**Background**

Subcontractors who drill, tap and lightly mill small metal parts by the thousand need an enclosed three-axis vertical drilling and tapping centre. It runs two shifts a day on short cycles, wet with coolant, and one operator loads it by hand. We plan 400 machines a year.

We are a mid-sized machine-tool builder with machining, grinding, sheet-metal, welding, electrical and assembly shops. Foundries, forges, moulders, extruders, heat treaters, electronics makers and motion-component dealers are within reach.

**Goals**

- Travel at least 640 mm across, 360 mm front to back and 350 mm vertically.
- Spindle nose to table: down to 180 mm or less, up to 480 mm or more.
- Table at least 750 x 340 mm, carrying 200 kg spread out, 700 to 900 mm above the floor.
- Spindle at least 12,000 rpm, 10 kW and 50 N m peak.
- Drilling thrust of 5 kN anywhere in the travel.
- Rapid moves of 50 m/min on every axis.
- Hole positions within 0.05 mm.
- At least 18 tools, each up to 45 mm diameter, 160 mm long and 2.2 kg, changed automatically in 2 s tool to tool.
- Loading opening at least 550 mm wide.
- At least 170 L of coolant. Chips leave the work area without anyone reaching in.

**Constraints**

- Tool holders are BT30. Existing fixtures need three 16 mm T-slots at 125 mm pitch.
- Floor space 3.7 m wide by 2.8 m deep, including coolant equipment and the controls in any position, service doors shut. Height 2.7 m with tools loaded.
- Mass up to 2.8 t without coolant.
- Supply: 220 V three-phase, 80 A; shop air at 7 bar.
- Electrical equipment to IEC 60204-1. Access stays locked while anything runs, and the guarding must contain a broken tool.

# The design

**Who moves, the work or the column?**

Drilling pushes up on the spindle and down on the table, so I want a short, stiff loop between them. The first choice is what travels. With a moving column, the X drive carries column and head, which I estimate at 300 and 235 kg, before any tool changer. With a moving table it carries about 100 kg of table and the 200 kg load. At 50 m/min the lighter slide wins. So the table runs in X on a saddle, the saddle in Y on the base, and the head in Z on a fixed column.

Travel is 711 x 406 x 394 mm. Every axis has two size 30 profile rails and four flanged blocks rated 38.7 kN each. In X, half the travel, the block position and half a block add up to 355.5 + 174 + 48.7 = 578 mm, so the 1180 mm rails leave 12 mm at each end.

The worst table load is 5 kN at a corner of the travel. The nearest X block takes 5 x (1/4 + 355.5/(4 x 174) + 203/(4 x 130)) = 5.8 kN, and the table with its load adds 0.7 kN. On the column, the thrust acts 560 mm in front of the screw and the blocks are 260 mm apart: 5 x 560/260/2 = 5.4 kN a block. Both are far below the rating, so the rails are chosen for stiffness.

Base, column, saddle, table and head are GJL-300 castings. A welded frame needs no pattern, but at 400 a year patterns are worth having, and iron gives me ribs, chip troughs and cable ways in one piece. The castings are stress relieved, then cut on the portal mill. Each master rail gets a milled datum edge in the same set-up as its bed. The column straddles the Y motor on two feet, which keeps the machine shallow.

**A screw for 50 m/min**

The feed motors stop at 4000 rpm. A 10 mm lead would need 5000 rpm, so I take 32 x 16 ground ball screws: 61 m/min is 3812 rpm. The X screw has 870 mm of thread. Fixed at one end and supported at the other, with a core of about 28 mm, it whirls near 6500 rpm.

For 5 kN of drilling the Z motor gives 5000 x 0.016/(2π x 0.9) = 14 N m, against 19.1 N m rated. The head's weight asks about 6 N m of its 20 N m brake, so I leave out a counterweight, which would add moving mass.

**The spindle line**

A belt on an 80 mm pulley runs at 50 m/s at 12,000 rpm and pulls sideways on the rear bearings. A built-in motor means changing motor and bearings together after a crash. I put an 11.2 kW, 15,000 rpm motor on the spindle's axis and join it through a disc coupling good for 150 N m; the motor peaks at 62 N m.

Two 7010 bearings carry the nose and two 7009 float behind. They get oil-air, which leaves through holes in the nose cap. The shaft is 20MnCr5. Its taper is case hardened, then ground true to the bearing seats. The iron cartridge has both bearing seats and its outside ground in one set-up. The motor stand has a 176 mm spigot that enters the head in line with the cartridge bore, so alignment doesn't depend on screws.

Seventy-six nested pairs of disc springs pull the tool in. The 7 mm release stroke is only 0.09 mm a pair, which takes the stress from about 670 to 1000 MPa. I estimate 3.1 kN clamped and 4.4 kN released; the air cylinder gives 9 kN.

**Eighteen tools in two seconds**

If the head fetched tools from the magazine itself, indexing would fall inside the change. Half a turn at 50 rpm takes 0.6 s before any acceleration. A double arm lets the carousel index while the machine cuts.

The carousel turns about a horizontal axis with 20 pockets pointing outward. The bottom tool therefore hangs parallel to the spindle, and no pocket has to tip. The arm's jaws sweep a 232 mm radius past the neighbouring tools. With arm, spindle and carousel in one line, a 45 mm tool clears by less than 1 mm. Setting the arm back 13 mm and the carousel 26 mm opens that to about 8 mm.

Separate drives for swing and lift would wait for each other's signals. Instead, one turn of a camshaft does both. A ribbed cam turns a six-roller turret through 90°, 180° and back 90°. A grooved cam and lever lower and raise the arm 80 mm, with the moves slightly overlapped. The cams are nitrided 31CrMoV9, because their tracks must keep their size. Spring-loaded pins lock the arm's fingers whenever it is lowered.

Twenty pockets a machine is 8000 a year, enough for an injection mould, so they are PA6-GF30.

**Wet chips**

A chip conveyor at the rear would fight the column and the electrical cabinet for space. I use both sides. The pan falls 21° to two troughs cast into the base, where augers push chips forward. A second screw on each side lifts them to a chute over a basket on the coolant tank. The chutes' slots are 20 mm wide, too narrow for a hand. The elbow below them is open, though, and an arm can reach the screw through it: the way in is 108 mm wide and about 500 mm long, where ISO 13857 asks for 850 mm. Before release, elbow and basket need a hood that can't be opened, or rolled away with the tank, until that side's screws stand still. Its shape round the basket, its lock and the lock's wiring have still to be worked out, and the model has no such hood; emptying a basket will then interrupt chip removal.

Rubber bellows would suffer under sharp chips, so telescopic stainless covers protect the X ways and the front of Y. Walls, roof and pan are 2 mm steel, laser cut, folded and powder coated, which needs no tooling of its own. The door slides, since a hinged one would swing into the operator's aisle. Its window and the fixed one are 6 mm polycarbonate held in frames.

A solenoid bolt enters a target on the door only when it is shut. The safety relay takes the torque off all drives before it frees that bolt. The spindle still coasts then, so the relay also holds the bolt until two safe standstill outputs of the spindle drive report that it has stopped. The drive's logic runs on 24 V and goes on watching when the contactor has dropped; after an emergency stop the operator waits longer for the door. Over a carousel hood left open at 2.27 m, a tall person could just reach the turning tools, so the hood rises to 2.47 m and is closed above.

Rails, screws, bearings, motors, drives, pumps, valves and telescopic covers are bought.

**Order of assembly**

Level the base; fit augers, Y rails and Y drive. The risers come next because they lie under the pan, then the welded pan, which can't pass the saddle's long ends later. Saddle, X drive, X covers and table follow, then column and head. The spindle is built on the bench and pushed up into the head. After that come the front Y cover, rear walls, tool changer, remaining enclosure, controls, cabinet and tanks.

**Against the brief**

- Travel: met, 711 x 406 x 394 mm.
- Nose to table: met, 152 to 546 mm.
- Table: met, 864 x 381 mm with the required slots, top at 780 mm; sized for 227 kg.
- Spindle: met, BT30, 15,000 rpm, 11.2 kW, 62 N m peak.
- Drilling thrust: to be tested. Guides and motor carry it by the sums above; the spindle bearings, the screw's fixed bearing and the stiffness are still to be proved.
- Rapids: to be tested. Motor speed and whirl allow 61 m/min; the speed ratings of the ball nuts, screw bearings and telescopic covers must be confirmed.
- Hole position: to be tested. There are no linear scales, and a screw 5 K warmer grows 0.04 mm over the X travel. That leaves 0.01 mm for all other errors, so an error budget must decide before release whether scales or temperature compensation are needed.
- Tools: met, 20, sized for 51 x 178 mm and 2.5 kg.
- Change time: to be tested. I plan 1.5 s for the cam turn. At steady speed that gives the drawbar 10° of cam, or 0.04 s, to release and as much to clamp; the pauses that the air cylinder needs have still to be worked out and fitted into the 2 s.
- Opening: met, about 640 mm clear.
- Coolant: met, about 195 L below the basket floors.
- Chip removal: the route is there; how well it carries long swarf is to be tested.
- Floor space: met, 3.32 x 2.56 m at worst, with the pendant part way out and its storage flap open.
- Height: met, 2.47 m over the carousel's hood; 160 mm tools reach 2.43 m inside it.
- Mass: met, about 2.4 t.
- Supply: not shown. Motors of 24.6 kW and the 480 W power supply make 66 A, but before losses, power factor and acceleration peaks. The current over a cycle must be calculated against the 80 A, and so must the load on the spindle drive's 15 kW input, which also feeds the three axes. The air is regulated to 6 bar.
- Locking: missed as it stands, by the open elbows; to be tested once they are hooded.
- IEC 60204-1 and broken-tool containment: to be tested.
- Two-shift life: open until the disc springs, spindle bearings, guides and screws are calculated for the planned cycles.

Some trade-offs remain. During a change, a 160 mm tool comes down to 306 mm above the table, so tall fixtures must stand clear. At peak torque the Z motor could push 20 kN through the screw's fixed bearing, and the X and Y motors 15 kN through the same type, so all three drives are set to stop at 28 N m. That is 28 x 2π x 0.9/0.016 = 9.9 kN, still twice the drilling thrust; the bearing's rating must be confirmed for it. Each basket holds only about 16 L to its rim, and the chute's elbow hangs close above it. To remove a tank, it is emptied, its pump cord, pump hose and levelling hose are taken off, and it is first rolled forward off its drain hose. The cam chain needs yearly tensioning.

design.py (build123d, millimetres) builds the pieces and their assembly, and ends with product, the parts list, where each made piece names the folder of its shop programs. Part 1 of 11:

FILE: design.py
"""CNC drill tap centre. The machine's datum is the floor under the spindle: x right, y back, z up.
Pieces with one copy are built about that datum, repeated ones about their own."""

import math
from collections import namedtuple
from contextlib import contextmanager

from build123d import *


# ---- Travels and table
X_TRAVEL, Y_TRAVEL, Z_TRAVEL = 711, 406, 394
TABLE_L, TABLE_W, TABLE_H, TABLE_TOP = 864, 381, 80, 780
TABLE_BOSS, TABLE_END_H, TABLE_LIP = 237, 42, 8
END_PLATE_T, END_PLATE_H = 3, 52
SLOT_W, SLOT_PITCH, SLOT_HEAD_W, SLOT_HEAD_H, SLOT_DEPTH = 16, 125, 27, 11, 27  # T-slot 16
NOSE_Z = TABLE_TOP + 546  # the head stands at the top of its travel

# ---- Guides and feed drives, measured from the rail's foot; size 30 rails with flanged blocks
RAIL_W, RAIL_H, RAIL_WAIST, RAIL_PITCH, RAIL_SINK = 28, 26, 20.5, 80, 12
BLOCK_H, BLOCK_W, BLOCK_L, BLOCK_ALONG, BLOCK_ACROSS = 42, 90, 97.4, 52, 72
LONG_RAIL, SHORT_RAIL = 1180, 780
X_RAILS, Y_RAILS, Z_RAILS = 130, 170, 130  # half spans
X_BLOCKS, Y_BLOCKS, Z_BLOCKS = 174, 130, 130
SHOULDER_W, SHOULDER_H = 8, 4  # datum edge of each master rail
SCREW_D, SCREW_LEAD, SCREW_DROP = 32, 16, 13
LONG_THREAD, SHORT_THREAD = 870, 565
X_NUT, Y_NUT, Z_NUT = -106, 0, -60  # nut housing from the middle of its slide, toward the motor
NUT_HOUSING_L, NUT_ALONG, NUT_ACROSS, NUT_CIRCLE, NUT_TO_SHOULDER = 90, 31, 59, 65, 80
BRACKET_AXIS, THRUST_FACE, COUPLING_AT, MOTOR_FACE = 70, 32, 68, 185
TAIL_AXIS, TAIL_HOLES, TAIL_BEARING_W = 48, 85, 15  # BF 25
BUMPERS = {"Axis bumper": 22, "Head bumper": 28}  # met 3 to 4.5 past the travel; the way covers have 12 or more before they are solid
CHANNEL, Y_CHANNEL, CHANNEL_DEPTH = 100, 118, 88  # half widths; the base's also holds the Y chain
SERVO_W, SERVO_SPIGOT, SERVO_CIRCLE, PILOT_DEPTH, FEED_MOTOR_L, LIFT_MOTOR_L = 130, 110, 145, 8, 208, 270  # servo 130
NUT_BORE, NUT_BORE_L, NUT_THROAT = 50, 68, 36  # nut housing 32
THRUST_BORE, BRACKET_WALL, BRACKET_ROOM, BRACKET_TOP, THRUST_LOW = 63, 20, 50, 45, -41  # FK 25 mount
BRACKET_TIE = (6, 74, BRACKET_WALL - BRACKET_AXIS)  # a tie mount's seat on the foot's open end, in line with the motor's plugs
MANIFOLD_T, MANIFOLD_SIDE, OIL_Z, OIL_PORT, OIL_OUTLETS, NIPPLE_L = 22, 86, 33, 78, 10, 5

# ---- Castings
DRAFT, STOCK, LIGHT_STOCK = 1, 6, 3  # degrees; machining stock on large and on small castings
BASE_BOTTOM, BASE_LEDGE, BASE_KNEE, BASE_TOP = 90, 128, 225, 470
BASE_FOOT, BASE_WAIST, BASE_FRONT, BASE_TOE = 508, 432, -655, -672
BASE_STEP, BASE_REAR, BASE_SEAT = 540, 950, 296
WALL, RIB = 14, 12
KERB_SIDE, KERB_FRONT = Y_RAILS + 24, BASE_FRONT + 26  # keeps coolant out of the Y channel
FEET = [(s * 468, y) for s in (-1, 1) for y in (-420, 850)]
FOOT_THREAD, SLING_D, WAY_D = 48, 50, 50  # holes for lifting bars and for lines
SADDLE_BOTTOM = BASE_TOP + BLOCK_H
X_RAIL_Z = TABLE_TOP - TABLE_H - BLOCK_H
SADDLE_END, SADDLE_SIDE, SADDLE_TOP, SADDLE_WING, SADDLE_MID = 884, 180, 640, 548, 230
SADDLE_KNEE, HORN_ROOT, HORN_LOW, HORN_TOP = 605, 742, 656, 712  # the ends rise with the pan
COLUMN_SIDE, Z_RAIL_Y, COLUMN_REAR, COLUMN_TOP = 200, 547, 900, 1833
COLUMN_TOE, COLUMN_FOOT_H, TUNNEL, TUNNEL_TOP = 480, 30, 205, 545
HEAD_BOTTOM, HEAD_TOP, HEAD_MID, HEAD_SIDE, HEAD_NECK, HEAD_PLATE = 1440, 1690, 1625, 118, 84, 37
BLOCK_GRIP, NUT_GRIP = 25, 23  # the back plate under the screws' heads
HEAD_BACK, HEAD_CREST, HEAD_BARREL, HEAD_FLOOR = Z_RAIL_Y - BLOCK_H, 2 * HEAD_MID - HEAD_BOTTOM, 80, 18

# ---- Spindle, measured from the nose
TAPER_D, TAPER_L, KEY_W = 31.75, 48.4, 15.9  # BT30
TAPER_END_D = TAPER_D - TAPER_L * 7 / 24
NOSE_D, CARTRIDGE_D, CARTRIDGE_FIT, CARTRIDGE_FLANGE, CARTRIDGE_FLANGE_H = 58, 127, 120, 200, 25
BEARING_BORE, BEARING_D, BEARING_W, REAR_BORE, REAR_D = 50, 80, 16, 45, 75  # bearing 7010 in front, 7009 behind
P4_TIGHT, P4_LOOSE, P4_FLOAT, SHAFT_RELIEF = 0.002, 0.004, 0.01, 0.1  # on the shaft, in the front and the rear seat; the front pair slides down to its seat
FRONT_BEARINGS, REAR_BEARINGS, NOSE_CAP_TOP, SHAFT_TOP, SHAFT_TAIL_D = 22, 290, 16, 480, 40
CARTRIDGE_BORE, SPACER_D, SPACER_LAND, SPACER_PLAY = 73, 59, 16, 0.006  # a ground land under each end centres the spacer
TRIM_CIRCLE, TRIM_Z, TRIM_ANGLES = 46, 443, (45, 135, 225, 315)  # M4 holes in two planes, to balance the assembled rotor to G2.5
GRIPPER_BORE, GRIP_Z, BALL_D, DRAW_STROKE, RELEASE_GAP = 18, 64.9, 5, 7, 1  # BT30 stud seat
SPRING_SEAT, SPRING_PACKS, PACK_FREE, PACK_FITTED = 114, 76, 3.55, 3.34  # 3.1 kN and 670 MPa on the stud, 4.4 kN and 1000 MPa released
SPRING_TOP, DRAW_PIN_Z, DRAW_TOP, CYLINDER_H = SPRING_SEAT + SPRING_PACKS * PACK_FITTED, 402, 412, 72
DRAWBAR_END, DOG_D, DOG_L, DRAW_FLATS, DRAW_FLATS_L = 394, 9, 8, 14, 12  # the nut runs home on the bar's point, which sets the stack's length
STAND_TOP, STAND_FOOT, STAND_NECK, STAND_FLANGE, STAND_PILOT, SPINDLE_MOTOR_W, SPINDLE_MOTOR_L = 1915, 18, 200, 24, 114.3, 180, 300  # servo 180 input
STAND_SEAT, STAND_SPIGOT, SPIGOT_PLAY, SPIGOT_END = HEAD_TOP + 4, 176, 0.02, HEAD_TOP + 0.5  # the stand's register, bored in line with the cartridge's seat
KEY_IN, KEY_OUT, KEY_SEAT, KEY_CORNER, KEY_PROUD, KEY_RELIEF, PIN_D, SPRING_BORE = 17, 28, 6, 3.5, 7, 0.3, 8, 26
GALLERY_R, GALLERY_D, PURGE_ANGLE, MIST_ANGLE, PURGE_Z, JET_Z, HEAD_WAY_R = 51, 5, 80, 100, 9, 2 * BEARING_W + 6, 165  # purge air and oil-air
NOSE_GAP, PURGE_SEAL, PURGE_CORD, PURGE_SEAT = 0.2, 9, 1.5, 1.2  # the nose cap clamps the bearings, clear of the cartridge
PURGE_GROOVE, EXHAUST_D, EXHAUST_CIRCLE, REAR_CAP_T = NOSE_D + 5, 3, 69.5, 6  # the oil-air passes down through both pairs and leaves by the nose cap
RING_R, RING_Z, RING_D, RING_WALL, RING_SWEEP, NOZZLE_ANGLES, NOZZLE_BORE = 124, 1392, 12, 1.5, 150, (215, 245, 290, 335), 4
VALVE_X, VALVE_Z = 255, 1450

# ---- Tool changer
ARM_X, ARM_STROKE, ARM_TOP, ARM_T, ARM_HUB_Z, ARM_SHAFT_D = 203, 80, NOSE_Z - 8, 20, 1266, 30
ARM_Y, JAW_TIP = 13, 28  # the arm's axis stands back: raised or lowered, its jaws pass 5 clear of tools of 51 in the next pockets
ARM_R, ARM_SKEW = math.hypot(ARM_X, ARM_Y), math.degrees(math.atan2(ARM_Y, ARM_X))
ARM_SHAFT_END, ARM_CAP_T = ARM_HUB_Z - 5, 5
SEAT_D, RIDGE_D, RIDGE_Z, RIDGE_W, ARM_KEY_T = 46.2, 39, NOSE_Z - 13.6, 3.4, 5  # flange and 60 degree groove of a BT30 holder
FINGER_X, FINGER_W, FINGER_H, FINGER_NOSE, FINGER_TAIL, FINGER_TRAVEL = 15, 14, 12, -178, -38, 5.5  # a seated holder lifts the finger 0.5 off its stop
LOCK_PIN_Y, LOCK_STEM, LOCK_HEAD, LOCK_LIFT, LOCK_CLIP_Z, SEAL_HOLDER_T = -48, 6, 10, 4.5, ARM_TOP + 13, 10
LOCK_SOCKET_Y, LOCK_SOCKET_D = LOCK_PIN_Y - 0.4, 11
FINGER_SPRING, LOCK_SPRING = (1.4, 11, 6, 24, 20), (1.1, 10, 5, 20, 11)  # wire, outside, coils, free and fitted length
POCKETS, POCKET_R, POCKET_L, POCKET_AXIS = 20, 470, 80, 25
DETENT_Z, DETENT_NOSE, DETENT_D, DETENT_L, DETENT_BALL, DETENT_STROKE = 63.9, 5.75, 10, 19, 6, 2  # the balls stand 0.5 pressed in on the shoulder of a BT30 pull stud
CAROUSEL_Y, CAROUSEL_Z = 2 * ARM_Y, NOSE_Z + POCKET_R
DISC_X, DISC_T, DISC_D, DISC_BORE = -2 * ARM_X - POCKET_AXIS, 10, 2 * POCKET_R - 10, 80
DISC_WINDOWS, DISC_WINDOW_D, WINDOW_CIRCLE = 5, 200, 480
POCKET_WALL, POCKET_FOOT, POCKET_SCREWS, DETENT_BOSS = 3, (-40, 10, 40, POCKET_L - 5), 30, 24
CASE_LEFT, CASE_RIGHT, CASE_FRONT, CASE_REAR, CASE_BOTTOM, CASE_TOP = -335, -144, -80, 400, 1345, 1710
GEAR_FACE, GEAR_WALL, LID_T, CASE_WALL, OIL_LEVEL = -315, 22, 8, 18, 1440
GEAR_PILOT, GEAR_CIRCLE, GEAR_SHAFT = 70, 85, 25  # worm box 050
PLANET_PILOT, PLANET_CIRCLE, PLANET_FLANGE_T, OUTPUT_FACE, OUTPUT_CIRCLE, OUTPUT_PILOT = 90, 109, 7, -30, 50, 31.5  # flange gearbox 090, output ISO 9409-1-50-7-M6
MOUNT_LOW, MOUNT_HIGH, MOUNT_FRONT, MOUNT_REAR, MOUNT_T = 1380, 1680, CASE_REAR + ARM_Y, 740, 25  # the bracket to the column

# ---- Cam set; one turn of the camshaft is one tool change
CAM_Y, CAM_Z, CAM_SEAT, CAM_JOURNAL, CAM_KEY_W = 150, 1548, 35, 30, 10
SWING = ((10, 70, 90), (135, 225, 180), (290, 350, -90))  # from, to (cam degrees), the arm's turn
LIFT = ((80, 140, -ARM_STROKE), (220, 280, ARM_STROKE))
ROLLER_D, ROLLER_W, ROLLER_GAP, ROLLER_STUD, GROOVE_W = 16, 11, 0.6, 16, 16.1  # cam follower KR16
SHANK_D, SHANK_L, SHANK_SEAT, STUD_NUT_ROOM = 6, 8, 9, 16  # its plain shank lies in a reamed H7 seat, M6 only behind that
RIB_PLAY, RIB_RELIEF, LONE_ROLLER = 0.01, 0.3, 12  # two rollers grip the rib and are free on their far sides; within 12 degrees of the middle one is guided alone
TURRET_FLAT, TURRET_ROLLERS, CAM_THROAT, RIBBED_W = 32, 6, 34, 46
TURRET_BEARINGS, SPLINE = (1615, 1675), (23, 28, 6)  # spline 6 x 23 x 28
SPLINE_FOOT, SPLINE_TOP, SPLINE_PLAY, SPLINE_BAND, SPLINE_TEETH, SPLINE_FLAT = 1530, 1700, 0.04, 0.01, 6, 11.1
LEVER_Y, LEVER_Z, LEVER_X, LEVER_T, LEVER_BUSH = 320, 1445, -237, 16, 22
LIFT_CAM_D, LIFT_CAM_X, LIFT_CAM_T = 280, LEVER_X - LEVER_T - 1, 22
CAM_SHOULDER, RIBBED_FACE = LIFT_CAM_X - LIFT_CAM_T, -ARM_X - RIBBED_W / 2
COLLAR_Z, COLLAR_H = LEVER_Z + ARM_STROKE / 2, 32
CAM_BEARINGS = (-334, -172)  # bearing 7206
CAM_CAP_D, CAM_CAP_T, CAM_CAP_CIRCLE, CAM_SHIM_T = 88, 6, 75, 0.5  # the shim under the cap is peeled until the pair carries 1.3 kN
CAM_FLANGE_D, CAM_FLANGE_T, CAM_SCREW_CIRCLE = 60, 10, 48  # three screws draw both cams against the shaft's flange
LINK, SPROCKET_TEETH, RUN_LINKS, SPROCKET_X = 12.7, 20, 22, -360  # chain 08B
TAKE_UP, TAKE_UP_SCREWS, GEAR_SCREWS, GEAR_FOOT_T = 10, (-72, 106), (16, 42), 15  # the drive slides back in slots: 4.7 more between centres, for 1.2% of wear
JACK_W, JACK_T, JACK_H, JACK_GAP, JACK_SCREWS, JACK_SCREW_L, GUARD_SIDE = 44, 20, 16, 5, 28, 45, 60

# ---- Enclosure
T, COVER_T, COVER_STEP, WIPER_L, BUFFER_L = 2, 1.5, 4.5, 10, 8  # sheet gauges
SIDE, FRONT, REAR, ROOF = 1015, -740, 460, 1835
INSIDE, CEILING = SIDE - T, ROOF - T
SILL_Z, BEAM_Z, SKIRT_Z, SKIRT_FOOT = 812, 686, 422, 328
PAN_EDGE, PAN_KNEE, PAN_RIM = 410, 445, 725
WALL_FOOT, PAN_FRONT_TOP, DRIP_LIP = 698, SILL_Z - 6, 20  # the walls hang inside the pan's rim, and its front stands behind the beam's lip
OPENING_LEFT, OPENING_RIGHT, FLANGE = -302, 418, 30
WINDOW = (-817, 1165, -473, 1505)
DOOR_Y, DOOR_DEPTH, DOOR_LEFT, DOOR_RIGHT, DOOR_BOTTOM, DOOR_TOP = -705, 20, -362, 396, 816, 1816  # shut, it laps 40 behind the left panel
DOOR_WINDOW = (-168, 950, 242, 1686)
DOOR_OPEN, DOOR_AJAR, DOOR_SLIDERS, DOOR_RAIL_Z, HEADER_Y = 640, 20, (-250, 324), 1797, -668
SILL_LIP_Y, SILL_LIP_TOP, JAMB_Y, JAMB_LIP, JAMB_TOP = DOOR_Y + DOOR_DEPTH + 4, SILL_Z + 18, DOOR_Y + DOOR_DEPTH + 3, 21, DOOR_RAIL_Z - 19
HANDLE_X, HANDLE_Z = 372, (868, 1163)
PANE_T, PANE_LAP, WINDOW_R = 6, 24, 28
PANE_R, GASKET_T, PANE_GAP, HANGER_L = 10, 1.5, 1.25, 60
HATCH = (-520, 950, 240, 1600)  # service opening in each side wall
HATCH_LAP, HATCH_SEAL_T, HATCH_GAP = 25, 3, 2
HEAD_SLOT, BAY_LEFT, BAY_REAR, BAY_BOTTOM = 125, -590, 760, 1215
HOOD_LEFT, HOOD_RIGHT, HOOD_FRONT, HOOD_REAR, HOOD_KNEE, HOOD_TOP, HOOD_SLOPE = -527, -345, -700, 700, 2085, 2470, 385  # tools of 178 turn 24 below its top
CAM_COVER_FRONT, CAM_COVER_TOP = -105, 2150
SHROUD_SIDE, SHROUD_FLAT, SHROUD_FRONT, SHROUD_REAR, SHROUD_BOTTOM, SHROUD_TOP = 130, 78, -145, 273, 1436, 2302
SHROUD_SEAM, SHROUD_TAIL, SHROUD_EAVE = 130, 452, ROOF + Z_TRAVEL + 16  # with the head right down its sides still close the Z ways up to the roof
SHROUD_STEP = [(SHROUD_REAR, SHROUD_TOP), (SHROUD_TAIL, SHROUD_EAVE), (SHROUD_TAIL, SHROUD_TOP)]
SHROUD_CORNER = SHROUD_FRONT + SHROUD_SIDE - SHROUD_FLAT
X_COVER_L, X_COVER_TOP, X_COVER_BOTTOM, X_COVER_OVER = 274, 732, 645, 20
Y_COVER_L, Y_COVER_SIDE, Y_COVER_EAVE, Y_COVER_RIDGE, Y_COVER_BOTTOM, Y_COVER_END = 280, 225, 582, 604, 476, -697
Y_COVER_START, Y_COVER_FOOT = -SADDLE_SIDE - 2 * T, 25
SCISSOR_ARM, SCISSOR_W, SCISSOR_T, SCISSOR_PLAY, RIVET_D, RIVET_HEAD, RIVET_HEAD_T = 135, 10, 2, 0.1, 4, 6, 0.8
X_SCISSOR_TOP, Y_SCISSOR_TOP = 716.5, 576
REAR_COVER_TOP, REAR_COVER_L, Z_COVER_Y, Z_GUARD_TOP, Z_COVER_LAP = 534, 503, 454, 952, 10
HEAD_PAN_Y, CAP_BACK, WAY_WIPER_H, COLUMN_GUARD_X, COLUMN_GUARD_T = 185, 300, 22, 190, 3
GUARD_SCREWS = [(175, 752), *[(155, z) for z in (940, 1130, 1320, 1666)]]  # beside the Z cover
COVER_POST_Y, COVER_POSTS, ACCESS_Z, ACCESS_D, SKIRT_SCREW = 62, (1480, 1650), 1580, 32, (222, 656)
VALVE_PLATE_Y, VALVE_PLATE_H, VALVE_SCREW_X = 40, 104, 163
CHAIN_X, CHAIN_R, CHAIN_W, CHAIN_H, CHAIN_Z = -45, 250, 145, 50, 2140
CHAIN_Y = SHROUD_REAR + 1 + CHAIN_H / 2 + CHAIN_R
CHAIN_BACK = CHAIN_Y + CHAIN_R + CHAIN_H / 2
CHAIN_RISE, CHAIN_ARCH, CHAIN_STOP = 2, 8, 30  # links in the rear leg and in the arch, degrees that one can bend
COMB_FACE, COMB_PITCH, COMB_TEETH, TOOTH_L = 11, 10, 11, 14  # the thickest cable, tied to it, lies in the chain's middle
CHAIN_PITCH = 2 * CHAIN_R * math.sin(math.pi / 2 / CHAIN_ARCH)

# ---- Furniture on the front
SHELF_RIGHT, SHELF_DEPTH, SHELF_Z, TRAY_TOP = -542, 310, 1108, 962
SHELF_MID = (SHELF_RIGHT - SIDE) / 2
RACK_DEPTH, RACK_SIDE, RACK_NOSE, RACK_BACK_Z, RACK_FRONT_Z, RACK_BOTTOM, RACK_PITCH = 336, 122, 133, 1654, 1613, 1534, 72
FIXTURE_X, FIXTURE_Z, FIXTURE_L, FIXTURE_D, FIXTURE_T, FIXTURE_SLANT = -379, 888, 78, 42, 10, 55
FIXTURE_KEY, FIXTURE_BORE, STUD_ROOM = 6, 17, 20
LEDGE_LEFT, LEDGE_RIGHT, LEDGE_Z, LEDGE_DEPTH = 640, 868, 943, 105
SPOOL = (609, -822, 890)
HOSE_PORT, AIR_PORT = (460, 852), (-690, 524)
LOCK_LEFT, LOCK_RIGHT, LOCK_TOP = 331, 412, 1946
BOLT_X, BOLT_Y, BOLT_D, BOLT_STROKE, TARGET_T = (LOCK_LEFT + LOCK_RIGHT) / 2, DOOR_Y + 12, 8, 10, 10  # the interlock's bolt
BOLT_Z, TARGET_X, INTERLOCK_NOSE = DOOR_TOP + TARGET_T + 2, BOLT_X - DOOR_AJAR, (BOLT_X - 20, DOOR_Y + 2, BOLT_X + 20, BOLT_Y + 10)

# ---- Pendant
PENDANT_LEFT, PENDANT_RIGHT, PENDANT_FRONT, PENDANT_BACK, PENDANT_BOTTOM, PENDANT_TOP = 473, 963, -865, -790, 1330, 1858
PIVOT, PIVOT_D, PIVOT_L, BOOM_W, BOOM_H, BOOM_WALL, STOP_R = (506, -828), 30, 46, 70, 60, 4, 32
BOOM_Z = PENDANT_TOP + 2
PIVOT_BORE, PIVOT_WINDOW = 20, (-9, 10, 9, 46)
BOX_BOTTOM, BOX_BACK, FLAP_TOP, FLAP_HINGES = 1160, -770, 1320, (639, 797)
FLAP_BARS = (PENDANT_LEFT + 12, PENDANT_RIGHT - 12)
SCREEN, KEYPAD = (611, 1592, 936, 1828), (608, 1350, 940, 1568)
KEY_PITCH, KEYPAD_STUDS = (25, 18), (670, 774, 910)
BUTTON_X, BUTTON_SPREAD, BUTTON_ROWS, STOP_Z, JOG_Z, BEACON = 542, 29, (1711, 1377), 1608, 1490, (916, -828)
PANEL_HOLE = 22.5  # 22 hole

# ---- Chips and coolant
AUGER_X, AUGER_Z, AUGER_D, AUGER_BAR, AUGER_PITCH, AUGER_TURNS = 362, 425, 90, 14, 90, 10
TROUGH_D, TROUGH_FRONT, AUGER_SHAFT, AUGER_PLATE_T, AUGER_CIRCLE, AUGER_START = 100, -535, 15, 12, 72, 62
# The augers push forward; under the pan a riser with a screw of its own lifts the chips from each trough to the top of its chute
RISER_MOUTH, RISER_SLOPE, RISER_SKEWS = (BASE_WAIST - 2, -465, 372), 22.5, {1: 30, -1: 20}
RISER_L, RISER_END, RISER_TURNS, RISER_SUMP, RISER_BORE, THROAT_L, THROAT_FLOOR = 665, 64, 9, 145, 104, 70, 350
RISER_FLANGE_D, RISER_FLANGE_T, RISER_CIRCLE, RISER_GEAR_T = 188, 8, 166, 70
TANKS = ((965, -560), (-1450, -650))
TANK_SIDE, TANK_WING, TANK_L, TANK_FLOOR, TANK_NOSE, TANK_TOP, BASKET_L = 323, 453, 1100, 32, 150, 232, 430
PUMP, CASTOR_H, CASTOR_BRACKET_T = (100, 800), 100, 4
SIEVE_W, SIEVE_PITCH, WEIR_Y, WEIR_H, PUMP_DEPTH = 1.5, 8, 480, 60, 180  # what passes the basket settles before a weir
DRAIN_Y, DRAIN_Z, DRAIN_HOSE_D, LEVEL_PORT, NIPPLE_BORE = 400, 406, 68, (550, 62), 26
SPOUT_X, SPOUT_D, SPOUT_L, SPOUT_REACH, SPOUT_LAP = {1: -200, -1: 240}, 76, 150, 30, 40  # the troughs drain onto the baskets
WASH_WAY, ELBOW_Y, VALVE_INLET = (940, 852), 360, VALVE_Z + 89
CHUTE_D, CHUTE_WALL, CHUTE_L, CHUTE_TWIST, CHUTE_INLET, HEEL_D = 114, 3, 385, 40, 100, 80
CHUTE_MOUTHS = {1: (0.1, -0.85, 0.5), -1: (-0.7, -0.4, 0.5)}
CHUTE_SLOT_W, CHUTE_SLOT_PITCH, CHUTE_SLOT_FOOT, CHUTE_SLOT_TOPS = 20, 26, 20, {1: 180, -1: 75}  # chips leave by the underside, high over the basket; too narrow for a hand

# ---- Cabinet and air panel
CABINET_SIDE, CABINET_BOTTOM, CABINET_TOP, CABINET_REAR = 450, 620, 1920, 1185
PLATE_GAP = 4
PLATE_Y = COLUMN_REAR + T + PLATE_GAP + 3
AIR_PANEL, AIR_FACE, AIR_BANDS = (570, 1080, 880, 1800), COLUMN_SIDE + 3, (1140, 1765)
AIR_MID, OILER_Z, SERVICE_Z, VALVES_Z = (AIR_PANEL[0] + AIR_PANEL[2]) / 2, 1105, 1505, 1700
CLIP_EYE = 14
UPPER_WAY, LOWER_WAY, HOSE_WAY = (835, 1620), (835, 1400), (845, 760)  # where lines pass the column's sides

# ---- Electrics
MAINS_Y, INLET_Z, ISOLATOR_Z, EARTH_Z = 1100, 1200, 1450, 1100
FAN_Y, FANS, FAN_HOLE = 1047, ((-1, 870), (1, 1720)), 223
CABINET_HINGES, LATCH_X, LATCHES = (700, 1270, 1840), 395, {"lower latch": 850, "upper latch": 1690}
DUCT_X, FOOT_DUCT_Z, LOWER_DUCT_Z, UPPER_DUCT_Z, CROSS_DUCT, SIDE_DUCT = 400, 672, 1000, 1490, (760, 60), (1180, 40)
DUCT_DEEP, DUCT_WALL, DUCT_FLOOR, DUCT_PITCH, DUCT_SLOT, FINGER_ROOT = 80, 2, 3, 20, 14, 9
DIN_LEFT, DIN_L, DIN_Z, END_CLIP_W, EARTH_BAR, EARTH_WAYS = -378, 432, 840, 8, (-160, 735), 19
BOARD_L, BOARD_W, BOARD_T, BOARD_R, BOARD_AT, BOARD_LIFT, PLUG_Y = 260, 120, 2, 3, (20, 1720), 12, -52
BOARD_POSTS = (-123, 10, 123), (-38, 53)
PLUGS = {  # the IO board's headers from J1 on, and the nets of their pins
    "Lamp": ("+24V", "LAMP"),
    "Probe": ("+24V", "GND", "PROBE"),
    "Oiler": ("+24V", "OILER", "OIL_LEVEL"),
    "Pressure": ("+24V", "AIR"),
    "Valves": ("+24V", "RELEASE", "PURGE", "MIST"),
    "Supply": ("+24V", "GND"),
    "Starters": ("+24V", "LEFT_PUMP", "LEFT_AUGER", "RIGHT_AUGER", "RIGHT_PUMP", "OVERLOAD"),
    "Safety": ("+24V", "UNLOCK", "STOP", "DOOR"),
    "Released": ("+24V", "GND", "RELEASED"),
    "Clamped": ("+24V", "GND", "CLAMPED"),
    "Link": ("", "GND", "LINK_A", "LINK_B", ""),  # five ways, so that no 24 V lead fits
}
PLUG_SIDE, PLUG_END, RECEPTACLE_L = 17, 57, 34  # a servo's two receptacles, from its middle and its rear
MOUNT_D, MOUNT_H, PAD_H, RING_T = 18, 12, 6, 1.5  # screwed and adhesive tie mounts; a ring terminal's tongue
TRAY_LANES, TRAY_PITCH, TRAY_TIES = ("pendant", "door", "lock", "lamp", "probe"), 15, (790, 660, 530)
LOOP_R, Y_CHAIN_W, Y_CHAIN_H, Y_CHAIN_Y = 90, 32, 30, -390  # the X motor's cables and the oil line roll in a chain that lies on its side, in the base's channel
Y_CHAIN_ARCH, Y_CHAIN_STOP, Y_CHAIN_SCREWS, Y_COMB_FACE = 6, 36, (10, 22), 9
Y_CHAIN_PITCH = 2 * LOOP_R * math.sin(math.pi / 2 / Y_CHAIN_ARCH)
GLIDE_Z, GLIDE_SIDE, GLIDE_WALL, GLIDE_ENDS, GLIDE_PADS = BASE_TOP - CHANNEL_DEPTH + 3, LOOP_R + Y_CHAIN_H / 2 + 2, 32, (-600, 10), (-540, -220, -20)
Y_CHAIN_Z = GLIDE_Z + T + 0.1 + Y_CHAIN_W / 2
DROPPER, DROPPER_D, DROPPER_Z, DROPPER_MOUTH, LUG_T = (-LOOP_R, -68), 30, 407, -228, 3
TUNNEL_WAY, TUNNEL_LAP, OIL_LANE, OIL_CROSSING = 495, 30, 60, -110  # where the lines pass the tunnel's cover, and the oil line crosses under the saddle
CORD_Z, AIR_LINE_Z, LAMP_AT, LAMP_PLUG_X, LAMP_GLAND_Y, PROBE_WAY = 322, 300, (700, -400), 13, -100, (560, REAR - 20)
PAN_CORD_Y, PAN_TIES = -140, (70, 210, 350)  # a riser's cord runs up under the pan
BOOM_GLANDS = {"door": (-1, -540, 1900), "lock": (-1, -575, 1884), "lamp": (1, LAMP_GLAND_Y, 1890)}  # side, y and z
CORD_GLANDS = {"left pump": (-340, 70), "right pump": (340, 61), "left auger": (-260, 70), "right auger": (260, 70)}  # in the cabinet's floor: x, and how far from the mounting plate

# ---- Fasteners: pitch, clearance hole, cap head, counterbore, key
METRIC = {4: (0.7, 4.5, 7, 8, 3), 5: (0.8, 5.5, 8.5, 10, 4), 6: (1, 6.6, 10, 11, 5), 8: (1.25, 9, 13, 14, 6),
          10: (1.5, 11, 16, 17.5, 8), 12: (1.75, 13.5, 18, 20, 10), 20: (2.5, 22, 30, 33, 17)}
TIGHT, PRESS = 0.012, 0.02  # interference of a bearing, and of a pin, key or bush
KEYWAY, KEY_PLAY = 3.3, 0.06  # depth in a hub and play of a sliding one, DIN 6885
CLINCH_SHANK = 6.4  # self-clinching nut M5
WASHER = (8.4, 16, 1.6)  # ISO 7089 M8
TAPPING = {4.2: (4.5, 3.3, 8, 3.5), 4.8: (5.5, 3.8, 9.1, 4)}  # clearance hole, pilot hole, head and its height
TAPPING_LENGTHS = {4.2: (9.5, 13), 4.8: (9.5, 16, 19)}
BUTTON_HEAD = {4: (7.6, 2.2), 5: (9.5, 2.75), 6: (10.5, 3.3), 8: (14, 4.4)}

# ---- Materials and finishes
IRON, SHEET, STAINLESS, MILD, C45, ALLOY, ALUMINIUM = "cast iron GJL-300", "steel DC01", "stainless steel 304", "mild steel S235", "steel C45", "case-hardening steel 20MnCr5", "aluminium 6061-T6"
NITRIDING = "nitriding steel 31CrMoV9"  # cam tracks, grooves and splines keep their size
WHITE, DARK, RED, SILVER, BRUSHED, BLACKENED, GROUND = "#e9e8e4 paint", "#4f5356 paint", "#b3202c paint", "#b9b6b0 paint", "stainless steel", "blackened steel", "ground steel"
OIL_TUBE, HOSE = "#d9c27a plastic", "black rubber"


# ======== Features. Each adds to, or cuts from, the part that is being built.

X, Y, Z, ORIGIN, HOME = Vector(1, 0, 0), Vector(0, 1, 0), Vector(0, 0, 1), Vector(0, 0, 0), Location()
AXES = {"x": (X, Y, Z), "y": (Y, X, Z), "z": (Z, X, Y)}  # an axis, and the u and v of a sketch across it
ADD, CUT, KEEP = Mode.ADD, Mode.SUBTRACT, Mode.INTERSECT
LOW, RIGHT, HIGH, LEFT = range(4)  # a rectangle's edges; HIGH is also a flange's free edge
BOTH = (-1, 1)


def spot(axis, level, u, v):
    n, a, b = AXES[axis]
    return n * level + a * u + b * v


def grid(axis, level, us, vs):
    return [spot(axis, level, u, v) for u in us for v in vs]


def polar(r, angle, centre=(0, 0)):
    return centre[0] + r * math.cos(math.radians(angle)), centre[1] + r * math.sin(math.radians(angle))


def bolt_circle(axis, level, d, count, start=45, centre=(0, 0)):
    return [spot(axis, level, *polar(d / 2, start + 360 * k / count, centre)) for k in range(count)]


def spaced(first, last, count):
    return [first + (last - first) * k / (count - 1) for k in range(count)]


def centred(pitch, count):
    return [pitch * (k - (count - 1) / 2) for k in range(count)]


def rect(u0, v0, u1, v1, grow=0):
    (u0, u1), (v0, v1) = sorted((u0, u1)), sorted((v0, v1))
    return [(u0 - grow, v0 - grow), (u1 + grow, v0 - grow), (u1 + grow, v1 + grow), (u0 - grow, v1 + grow)]


def symmetric(half):
    """An outline from its right half."""
    return [*half, *[(-u, v) for u, v in half[::-1] if u]]


def sketch(corners, r=0):
    face = Face(Wire.make_polygon(corners))
    return face.fillet_2d(r, face.vertices()) if r else face


def prism(axis, start, end, *outlines, r=0, mode=ADD):
    """Outlines with corner radius r, extruded along an axis."""
    extrude([sketch([spot(axis, start, *p) for p in o], r) for o in outlines], amount=end - start, dir=AXES[axis][0], mode=mode)


def block(x0, x1, y0, y1, z0, z1, r=0, mode=ADD):
    prism("z", z0, z1, rect(x0, y0, x1, y1), r=r, mode=mode)


def disc(at, way, d):
    return Wire.make_circle(d / 2, Plane(Vector(at), z_dir=way))


def bosses(places, way, d, length, mode=ADD):
    extrude([Face(disc(p, way, d)) for p in places], amount=length, dir=way, mode=mode)


def bores(places, way, d, depth):
    bosses(places, way, d, depth, CUT)


def turned(profile, way=Z, at=ORIGIN, mode=ADD):
    """A closed profile of (diameter, distance along the axis), revolved."""
    at, out = Vector(at), Plane(ORIGIN, z_dir=way).x_dir
    revolve(sketch([at + out * d / 2 + way * s for d, s in profile]), Axis(at, way), mode=mode)


def stairs(start, steps):
    return [p for (d, s), before in zip(steps, [start, *[s for _, s in steps]]) for p in ((d, before), (d, s))]


def stepped(start, *steps, bore=0, inside=(), lead=0, **where):
    """A shaft or sleeve from its steps, each a diameter and where it ends; inside: the steps of its bore; lead: the chamfer of its edges."""
    corners = [Vector(d / 2, s) for d, s in stairs(start, steps) + stairs(start, inside or [(bore, steps[-1][1])])[::-1]]
    profile = []
    for a, b, c in zip([corners[-1], *corners], corners, [*corners[1:], corners[0]]):
        is_edge = lead and b.X and (b - a).cross(c - b).Z > 0 and min((b - a).length, (c - b).length) > 2.4 * lead
        profile += [b + (p - b).normalized() * lead for p in (a, c)] if is_edge else [b]
    turned([(2 * p.X, p.Y) for p in profile], **where)


def lean(depth):
    """What the draft takes off a wall over this depth."""
    return abs(depth) * math.tan(math.radians(DRAFT))


def inset(outline, by):
    corners = [Vector(p) for p in outline]
    hand = math.copysign(1, sum(a.cross(b).Z for a, b in zip(corners, [*corners[1:], corners[0]])))
    inward = [Z.cross(b - a).normalized() * hand for a, b in zip(corners, [*corners[1:], corners[0]])]
    return [tuple(p + (m + n) * by / (1 + m.dot(n)))[:2] for p, m, n in zip(corners, [inward[-1], *inward], inward)]


def drafted(axis, start, ends, *outlines, r=0, rim=0, mode=ADD):
    """Outlines that narrow by the draft from start to one end or two, with corners of radius r; rim rounds the far edges."""
    solids = []
    for outline, end in ((o, e) for o in outlines for e in (ends if isinstance(ends, tuple) else [ends])):
        solid = Solid.make_loft([Wire.make_polygon([spot(axis, level, *p) for p in inset(outline, lean(level - start))]) for level in (start, end)], ruled=True)
        at_level = lambda level: solid.edges().filter_by(lambda e: abs(e.center().dot(AXES[axis][0]) - level) < abs(end - start) / 4)
        for radius, level in ((r, (start + end) / 2), (rim, end)):
            solid = solid.fillet(radius, at_level(level)) if radius else solid
        solids.append(solid)
    add(solids, mode=mode)


def rounded(axis, start, end, *outlines, r, mode=ADD):
    """A prism with all of its edges rounded, as a core leaves it."""
    solids = [Solid.extrude(sketch([spot(axis, start, *p) for p in o]), AXES[axis][0] * (end - start)) for o in outlines]
    add([solid.fillet(r, solid.edges()) for solid in solids], mode=mode)


def facing(way, a, b, at=HOME):
    """A milled face that looks along way, as the box between two corners that the cutter clears."""
    return aimed(at, way), *[Vector(*map(pick, moved(at, a), moved(at, b))) for pick in (min, max)]


def casting(form, cores=None, faces=(), seats=()):
    """What the pattern moulds, less its cores, its milled faces and its bored seats (place, way, diameter, depth)."""
    add(form)
    if cores:
        add(cores, mode=CUT)
    if faces:
        add([Solid.make_box(*(high - low), Plane(low)) for _, low, high in faces]
            + [Solid.make_cylinder(d / 2, depth, Plane(at, z_dir=way)) for at, way, d, depth in seats], mode=CUT)


def pipe(corners, d, bore, radius):
    """A tube along straight runs, bent to a radius at each corner."""
    corners = [Vector(p) for p in corners]
    edges, last = [], corners[0]
    for a, b, c in zip(corners, corners[1:], corners[2:]):
        into, out = (b - a).normalized(), (c - b).normalized()
        back = radius * math.tan(math.radians(into.get_angle(out)) / 2)
        edges += [Edge.make_line(last, b - into * back), Edge.make_tangent_arc(b - into * back, into, b + out * back)]
        last = b + out * back
    start = (corners[0], corners[1] - corners[0])
    add(Solid.sweep(Face(disc(*start, d), [disc(*start, bore)] if bore else []), Wire([*edges, Edge.make_line(last, corners[-1])])))


def flange(edge, length, *then, angle=90, trim=(0, 0), rim=None):
    """A flange on an edge, to outside sizes, set in from the edge's ends by trim. A positive angle folds to the side that the
    thickness lies on. rim gives its free corners (along the edge, out from it) where it is no rectangle; then, its own flanges."""
    return edge, length, then, angle, trim, rim


def folded(origin, u, v, n, outline, t, flanges):
    """The flats and bends of a sheet. The outline runs anticlockwise; the inside radius is one thickness."""
    corners = [origin + u * a + v * b for a, b in outline]
    flat, solids = sketch(corners), []
    for edge, length, then, angle, (first, last), rim in flanges:
        a, b = corners[edge], corners[(edge + 1) % len(corners)]
        along, end, turn = (b - a).normalized(), (b - a).length - last, math.radians(angle)
        out = u * along.dot(v) - v * along.dot(u)
        radius = 2 * t if angle > 0 else -t
        back = radius * math.tan(turn / 2)
        p, q = a - along * 5 * t, b + along * 5 * t
        flat = flat.cut(sketch([p + out, q + out, q - out * back, p - out * back])).faces()[0]
        p, q = a + along * first - out * back, a + along * end - out * back
        solids.append(Solid.revolve(sketch([p, q, q + n * t, p + n * t]), abs(angle), Axis(p + n * radius, out.cross(n) * angle)))
        leaf = [(first, back), (end, back), *(rim or [(end, length), (first, length)])]
        solids += folded(a, along, out * math.cos(turn) + n * math.sin(turn), n * math.cos(turn) - out * math.sin(turn), leaf, t, then)
    return [Solid.extrude(flat, n * t), *solids]


def panel(axis, level, side, outline, *flanges, t=T):
    """A sheet across an axis with its flanges; its thickness lies on that side of the level."""
    n, u, v = AXES[axis]
    add(folded(n * level, u, v, n * side, outline, t, flanges))


def bent(axis, start, end, line, t=T, tabs=()):
    """A sheet of one section along an axis; its thickness lies left of the line. tabs: (leg, at the far end, length, angle, trim)."""
    legs = [Vector(b) - Vector(a) for a, b in zip(line, line[1:])]
    onward = []
    for k in reversed(range(len(legs))):
        onward += [flange(RIGHT if far != k % 2 else LEFT, length, angle=angle, trim=(trim, trim)) for leg, far, length, angle, trim in tabs if leg == k]
        if k:
            onward = [flange(HIGH, legs[k].length, *onward, angle=math.degrees(math.atan2(legs[k - 1].cross(legs[k]).Z, legs[k - 1].dot(legs[k]))))]
    way = legs[0].normalized()
    add(folded(spot(axis, 0, *line[0]), AXES[axis][0], spot(axis, 0, way.X, way.Y), spot(axis, 0, -way.Y, way.X), rect(start, 0, end, legs[0].length), t, onward))


def screw_holes(piece):
    """The holes that the layout drills in this piece for its screws, pins and fittings."""
    if piece in HOLES:
        add([Solid.make_cylinder(d / 2, depth, Plane(at, z_dir=way)) for at, way, d, depth, _ in HOLES[piece]], mode=CUT)


def frame(origin, x=None, z=Z):
    return Location(Plane(Vector(origin), x_dir=x, z_dir=z))


def moved(place, point):
    return (place * Pos(Vector(point))).position


def aimed(place, way):
    return moved(place, way) - place.position


# ======== The list of pieces

PIECES = {}


def listed(name, **entry):
    PIECES[name] = entry
    return lambda function: function


def made(name, material, finish, **more):
    return listed(name, folder=name.lower().replace(" ", "_"), material=material, finish=finish, **more)


def bought(name, sold_as, material, finish, grams, **more):
    return listed(name, bought=sold_as, material=material, finish=finish, grams=grams, **more)


def thread(male, d, pitch, start, end):
    return {"male": male, "d": d, "pitch": pitch, "from": list(start), "to": list(end)}


# ======== Sockets and terminals of bought units

# Each family: its socket's width, what each pole adds to that, its height (0: round), how far the plug goes in, and how far it stands out
CONNECTORS = {"M8": (8, 0, 0, 7, 30), "M12": (12, 0, 0, 9, 40), "M12 power": (12, 0, 0, 9, 46), "M17": (17, 0, 0, 10, 52), "M23": (23, 0, 0, 12, 64), "M40": (40, 0, 0, 16, 90),
              "RJ45": (14, 0, 13.5, 13, 22), "D-sub": (31.5, 0, 15.5, 6, 34), "pluggable 3.81": (1.2, 3.81, 11.5, 6, 10), "pluggable 5.08": (0.5, 5.08, 15.5, 8, 10), "JST XH": (2.6, 2.5, 6, 5, 2.8),
              "ferrule": (0, 0, 0, 0, 5), "lead": (0, 0, 0, 0, 0), "fitting": (0, 0, 0, 0, 0), "ring M8": (0, 0, 0, 0, 24)}
# pins: the poles that a cable's cores take in turn, where that is not 1, 2, 3 ...
Socket = namedtuple("Socket", "family poles at out row pitch pins", defaults=(X, 0, ()))
SENSOR_PINS, SERVO_PINS = (1, 3, 4, 2), (1, 2, 6, 3, 4, 5)  # IEC 61076-2: 24 V, 0 V, first and second signal; M23: U, V, W, earth, brake
SOCKETS = {}


def pole_places(socket):
    return [Vector(socket.at) + socket.row * u for u in centred(socket.pitch, socket.poles)]


def sockets(piece, mouth=2):
    """The mouths of a unit's wire entries and flat sockets, and the threaded necks of its round ones."""
    for socket in SOCKETS.get(piece, {}).values():
        wide, each, high, deep, _ = CONNECTORS[socket.family]
        wide += each * socket.poles
        if socket.family == "ferrule":
            bores(pole_places(socket), -socket.out, 0.55 * socket.pitch, mouth)
        elif high:
            extrude(frame(socket.at, socket.row, socket.out) * sketch(rect(-wide / 2, -high / 2, wide / 2, high / 2)), amount=mouth, dir=-socket.out, mode=CUT)
        elif wide:
            stepped(-2, (wide, deep), inside=[(0, deep - mouth), (0.7 * wide, deep)], way=socket.out, at=socket.at)


def angled(family, poles, foot, side, out, pins=()):
    """A motor's angled receptacle: its post stands at foot, on the face that looks along side."""
    d, _, _, deep, _ = CONNECTORS[family]
    return Socket(family, poles, Vector(foot) + side * (d / 2 + 4) + out * (RECEPTACLE_L / 2 - deep), out, side, 0, pins)


def receptacles(piece):
    """Each swivels on its post, so that the plug goes on from the front or from the rear."""
    for family, _, at, out, side, _, _ in SOCKETS[piece].values():
        d, _, _, deep, _ = CONNECTORS[family]
        bosses([at], -out, d + 2, RECEPTACLE_L - deep)
        bosses([at - out * (RECEPTACLE_L - deep) / 2], -side, 16, d / 2 + 5)
    sockets(piece)


# ======== Frame and axes

# Each axis at mid-travel: x runs toward its motor, z up from its rails' feet.
X_AXIS = frame((0, 0, X_RAIL_Z), -X, Z)
Y_AXIS = frame((0, 0, BASE_TOP), Y, Z)
Z_AXIS = frame((0, Z_RAIL_Y, HEAD_MID - Z_TRAVEL / 2), Z, -Y)
X_SHOULDER = X_NUT + NUT_TO_SHOULDER + X_TRAVEL / 2

Y_SHOULDER = Y_NUT + NUT_TO_SHOULDER + Y_TRAVEL / 2
Z_SHOULDER = Z_NUT + NUT_TO_SHOULDER + Y_TRAVEL / 2  # Y and Z share one screw


def channel_seats(shoulder, thread_l):
    """Where the motor bracket and the tail support stand on a channel's floor: outline and level."""
    tail = shoulder - thread_l - TAIL_BEARING_W / 2
    return ((shoulder, -88, shoulder + MOTOR_FACE - 20, 88), -SCREW_DROP - BRACKET_AXIS), ((tail - 20, -60, tail + 20, 60), -SCREW_DROP - TAIL_AXIS)


def channel_pads(axis, shoulder, thread_l):
    with BuildPart() as pads:
        for outline, level in channel_seats(shoulder, thread_l):
            drafted("z", -CHANNEL_DEPTH - 2, level + STOCK, rect(*outline), r=6)
    return axis * pads.part


def axis_faces(axis, shoulder, thread_l, span, reach, wide):
    """The rail beds with the master rail's datum edge, and the seats in the channel."""
    edge, clear = span + RAIL_W / 2, 3 * STOCK
    return [facing(Z, (-reach, -wide, SHOULDER_H), (reach, wide, clear), axis), facing(Z, (-reach, -wide, 0), (reach, edge, clear), axis),
            facing(Z, (-reach, edge + SHOULDER_W, 0), (reach, wide, clear), axis),
            *[facing(Z, (x0 - 1, y0 - 1, level), (x1 + 1, y1 + 1, level + clear), axis) for (x0, y0, x1, y1), level in channel_seats(shoulder, thread_l)]]


BASE_PARTING, BASE_DECK, BASE_SHELF, OUTLET_BOSS = BASE_BOTTOM - STOCK, BASE_TOP + STOCK, 340, (BASE_SEAT + 4, REAR + 2 * T, BASE_WAIST - 8, BASE_STEP + STOCK)
RAIL_BED, DECK_END = SHORT_RAIL / 2 + 2, OUTLET_BOSS[1] - 1
GLIDE_SEATS = [(-60, y - 15, 60, y + 15) for y in GLIDE_PADS]
BASE_FACES = [facing(-Z, (-600, BASE_TOE - 50, 0), (600, BASE_REAR + 50, BASE_BOTTOM)),
              facing(Z, (-BASE_FOOT, BASE_TOE, BASE_TOP + SHOULDER_H), (BASE_FOOT, DECK_END, BASE_TOP + 30)),
              *axis_faces(Y_AXIS, Y_SHOULDER, SHORT_THREAD, Y_RAILS, RAIL_BED, BASE_FOOT)[1:],
              *[facing(Z, (x0 - 1, y0 - 1, GLIDE_Z), (x1 + 1, y1 + 1, GLIDE_Z + 3 * STOCK)) for x0, y0, x1, y1 in GLIDE_SEATS],
              facing(Z, (-BASE_FOOT, BASE_TOE, BASE_TOP), (BASE_FOOT, KERB_FRONT, BASE_TOP + 30)),
              *[facing(Z, (s * KERB_SIDE, front, BASE_TOP), (s * BASE_FOOT, rear, BASE_TOP + 30)) for s in BOTH for front, rear in ((KERB_FRONT, -RAIL_BED), (RAIL_BED, DECK_END))],
              facing(Z, (1 - OUTLET_BOSS[0], DECK_END, BASE_TOP), (OUTLET_BOSS[0] - 1, BASE_REAR, BASE_TOP + 30)),
              *[facing(Y, (s * (OUTLET_BOSS[0] - 1), BASE_STEP, BASE_SHELF + 20), (s * BASE_FOOT, BASE_STEP + 30, BASE_TOP + 30)) for s in BOTH],
              *[facing(X * s, (s * RISER_MOUTH[0], RISER_MOUTH[1] - 96, RISER_MOUTH[2] - 96), (s * BASE_FOOT, RISER_MOUTH[1] + 96, BASE_TOP + 30)) for s in BOTH]]
BASE_SEATS = [((s * BASE_FOOT, y, 270), -X * s, SLING_D, BASE_FOOT - Y_RAILS + RIB) for s in BOTH for y in (-100, 720)]


def riser_axis(s):
    """Where a side's riser leaves the base, and its way up."""
    x, y, z = RISER_MOUTH
    return Vector(s * x, y, z), Vector(s, *[math.tan(math.radians(a)) for a in (RISER_SKEWS[s], RISER_SLOPE)]).normalized()


def base_form():
    ledge, waist = lean(BASE_LEDGE - BASE_PARTING), lean(BASE_DECK - BASE_KNEE)
    with BuildPart() as form:
        prism("y", BASE_TOE, BASE_REAR, symmetric([(BASE_FOOT, BASE_PARTING), (BASE_FOOT - ledge, BASE_LEDGE), (BASE_WAIST + waist, BASE_KNEE), (BASE_WAIST, BASE_DECK)]))
        prism("x", -BASE_FOOT, BASE_FOOT, [(BASE_TOE, BASE_PARTING), (BASE_TOE + ledge, BASE_LEDGE), (BASE_FRONT - waist, BASE_KNEE), (BASE_FRONT, BASE_DECK),
                                           (BASE_REAR - lean(BASE_DECK - BASE_PARTING), BASE_DECK), (BASE_REAR, BASE_PARTING)], mode=KEEP)
        fillet(form.edges().filter_by_position(Axis.Z, BASE_PARTING + 1, BASE_DECK - 1), 10)
        drafted("z", BASE_DECK, BASE_TOP - 6, rect(24 - Y_RAILS, KERB_FRONT + 8, Y_RAILS - 24, BASE_REAR + 50), r=20, rim=5, mode=CUT)
        drafted("z", BASE_DECK, BASE_TOP - CHANNEL_DEPTH, rect(-Y_CHANNEL - 2, KERB_FRONT + 14, Y_CHANNEL + 2, BASE_REAR + 50), r=20, rim=10, mode=CUT)
        drafted("z", BASE_TOP - CHANNEL_DEPTH - 2, GLIDE_Z + STOCK, *[rect(*pad) for pad in GLIDE_SEATS], r=6)
        for s in BOTH:
            drafted("z", BASE_DECK, BASE_TOP - 6, rect(s * (KERB_SIDE + 1), KERB_FRONT + 4, s * AUGER_X, REAR - 6), r=20, rim=5, mode=CUT)  # sheds into the trough
            drafted("z", BASE_DECK, BASE_SHELF, rect(s * BASE_SEAT, OUTLET_BOSS[3], s * BASE_FOOT, BASE_REAR + 50), r=10, rim=8, mode=CUT)
            drafted("z", BASE_DECK, BASE_TOP + 20, [(s * x, y) for x, y in rect(*OUTLET_BOSS)], r=4)
        for foot in FEET:
            turned([(0, 0), (56, 0), (62, 3), (66, 100), (0, 100)], at=(*foot, BASE_BOTTOM + FOOT_THREAD), mode=CUT)
        add(channel_pads(Y_AXIS, Y_SHOULDER, SHORT_THREAD))
    return form.part


BASE_RIBS = [*spaced(BASE_FRONT + WALL - RIB / 2, BASE_STEP - WALL + RIB / 2, 4), BASE_REAR - WALL]


def base_cores():
    under, low, trough_floor, trough_side = BASE_TOP - 24, BASE_PARTING - 20, AUGER_Z - TROUGH_D / 2, AUGER_X - TROUGH_D / 2
    skirt = [(BASE_FOOT - WALL - 2, low), (BASE_FOOT - WALL - 2, BASE_LEDGE - 6), (BASE_WAIST - RIB, BASE_KNEE - 6)]
    middle = [(Y_RAILS + RIB / 2, under), (Y_RAILS + RIB / 2, 200), (Y_RAILS - RIB / 2, 200), (Y_RAILS - RIB / 2, under),  # a rib under each rail
              (Y_CHANNEL + WALL + 2, under), (Y_CHANNEL + WALL + 2, BASE_TOP - CHANNEL_DEPTH - 20)]
    front_room = symmetric([*skirt, (BASE_WAIST - RIB, trough_floor - WALL), (trough_side - WALL, trough_floor - WALL), (trough_side - WALL, under), *middle])
    rear_room = symmetric([*skirt, (BASE_WAIST - RIB, BASE_SHELF - WALL), (BASE_SEAT - 18, BASE_SHELF - WALL), (BASE_SEAT - 18, under - 20), (BASE_SEAT - 50, under - 20), (BASE_SEAT - 80, under), *middle])
    with BuildPart() as cores:
        for a, b, room in zip(BASE_RIBS, BASE_RIBS[1:], [front_room] * 3 + [rear_room]):
            rounded("y", a + RIB / 2, b - RIB / 2, room, r=5)
        bores([(*p, BASE_PARTING) for p in FEET], Z, 90, BASE_KNEE + 20 - BASE_PARTING)
        for s in BOTH:
            x, (mouth, up) = s * AUGER_X, riser_axis(s)
            throat = (x - TROUGH_D / 2, TROUGH_FRONT, x + TROUGH_D / 2, TROUGH_FRONT + THROAT_L)
            rounded("z", BASE_KNEE, under, rect(s * (trough_side - 3 * WALL), BASE_RIBS[0] + RIB / 2, s * (BASE_WAIST - RIB), TROUGH_FRONT - WALL - 4), r=5)  # the corner in front of the trough
            stepped(-RISER_SUMP - WALL, (RISER_BORE + 2 * WALL, 60), lead=8, way=up, at=mouth, mode=CUT)  # the walls of the riser's sump and throat, and its pad
            rounded("z", THROAT_FLOOR - WALL, BASE_TOP, rect(*throat, WALL + 2), r=10, mode=CUT)
            bores([mouth], -X * s, RISER_FLANGE_D + 8, 22)
            stepped(-RISER_SUMP, (RISER_BORE, 60), way=up, at=mouth)
            prism("z", THROAT_FLOOR, AUGER_Z, rect(*throat))
            bosses([(x, TROUGH_FRONT, AUGER_Z)], Y, TROUGH_D, BASE_STEP + 20 - TROUGH_FRONT)
            block(x - TROUGH_D / 2, x + TROUGH_D / 2, TROUGH_FRONT, REAR - T, AUGER_Z, BASE_DECK + 10)
    return cores.part


@made("Base", IRON, DARK)
def make_base():
    with BuildPart() as base:
        casting(base_form(), base_cores(), BASE_FACES, BASE_SEATS)
        screw_holes("Base")
    return base.part


@bought("Levelling foot", "levelling screw M30 x 2 with iron pad 100, 2000 kg", "steel", "zinc steel", 2900, threads=[thread(True, 30, 2, (0, 0, 50), (0, 0, 200))])
def make_levelling_foot():
    with BuildPart() as foot:
        turned([(0, 0), (100, 0), (100, 10), (56, 45), (30, 45), (30, 200), (0, 200)])
        block(-9.5, 9.5, -9.5, 9.5, 200, 218)
    return foot.part


COLUMN_FACE, COLUMN_PARTING, COLUMN_FLANK = Z_RAIL_Y + 5, COLUMN_REAR - 4, COLUMN_SIDE - 2
COLUMN_RIBS = spaced(TUNNEL_TOP + 15, COLUMN_TOP - 19, 5)
COLUMN_WINDOWS = [(-110, a + 60, 110, b - 60) for a, b in zip(COLUMN_RIBS, COLUMN_RIBS[1:])]  # they carry the cores and take the slings
COLUMN_FACES = [facing(Y, (-BASE_FOOT, COLUMN_REAR, BASE_KNEE), (BASE_FOOT, COLUMN_REAR + 30, COLUMN_TOP + 30)),
                facing(-Z, (-BASE_FOOT, COLUMN_TOE - 30, BASE_TOP - 30), (BASE_FOOT, COLUMN_REAR + 30, BASE_TOP)),
                facing(Z, (-BASE_FOOT, COLUMN_TOE, COLUMN_TOP), (BASE_FOOT, COLUMN_REAR + 30, COLUMN_TOP + 30)),
                *[facing(X * s, (s * COLUMN_SIDE, COLUMN_TOE, AIR_PANEL[1]), (s * BASE_SEAT, COLUMN_REAR + 30, COLUMN_TOP)) for s in BOTH],
                *axis_faces(Z_AXIS, Z_SHOULDER, SHORT_THREAD, Z_RAILS, SHORT_RAIL / 2 + 30, COLUMN_SIDE)]
COLUMN_SEATS = [((s * COLUMN_SIDE, *way), -X * s, WAY_D, 30) for s, way in ((1, UPPER_WAY), (1, LOWER_WAY), (-1, HOSE_WAY))]
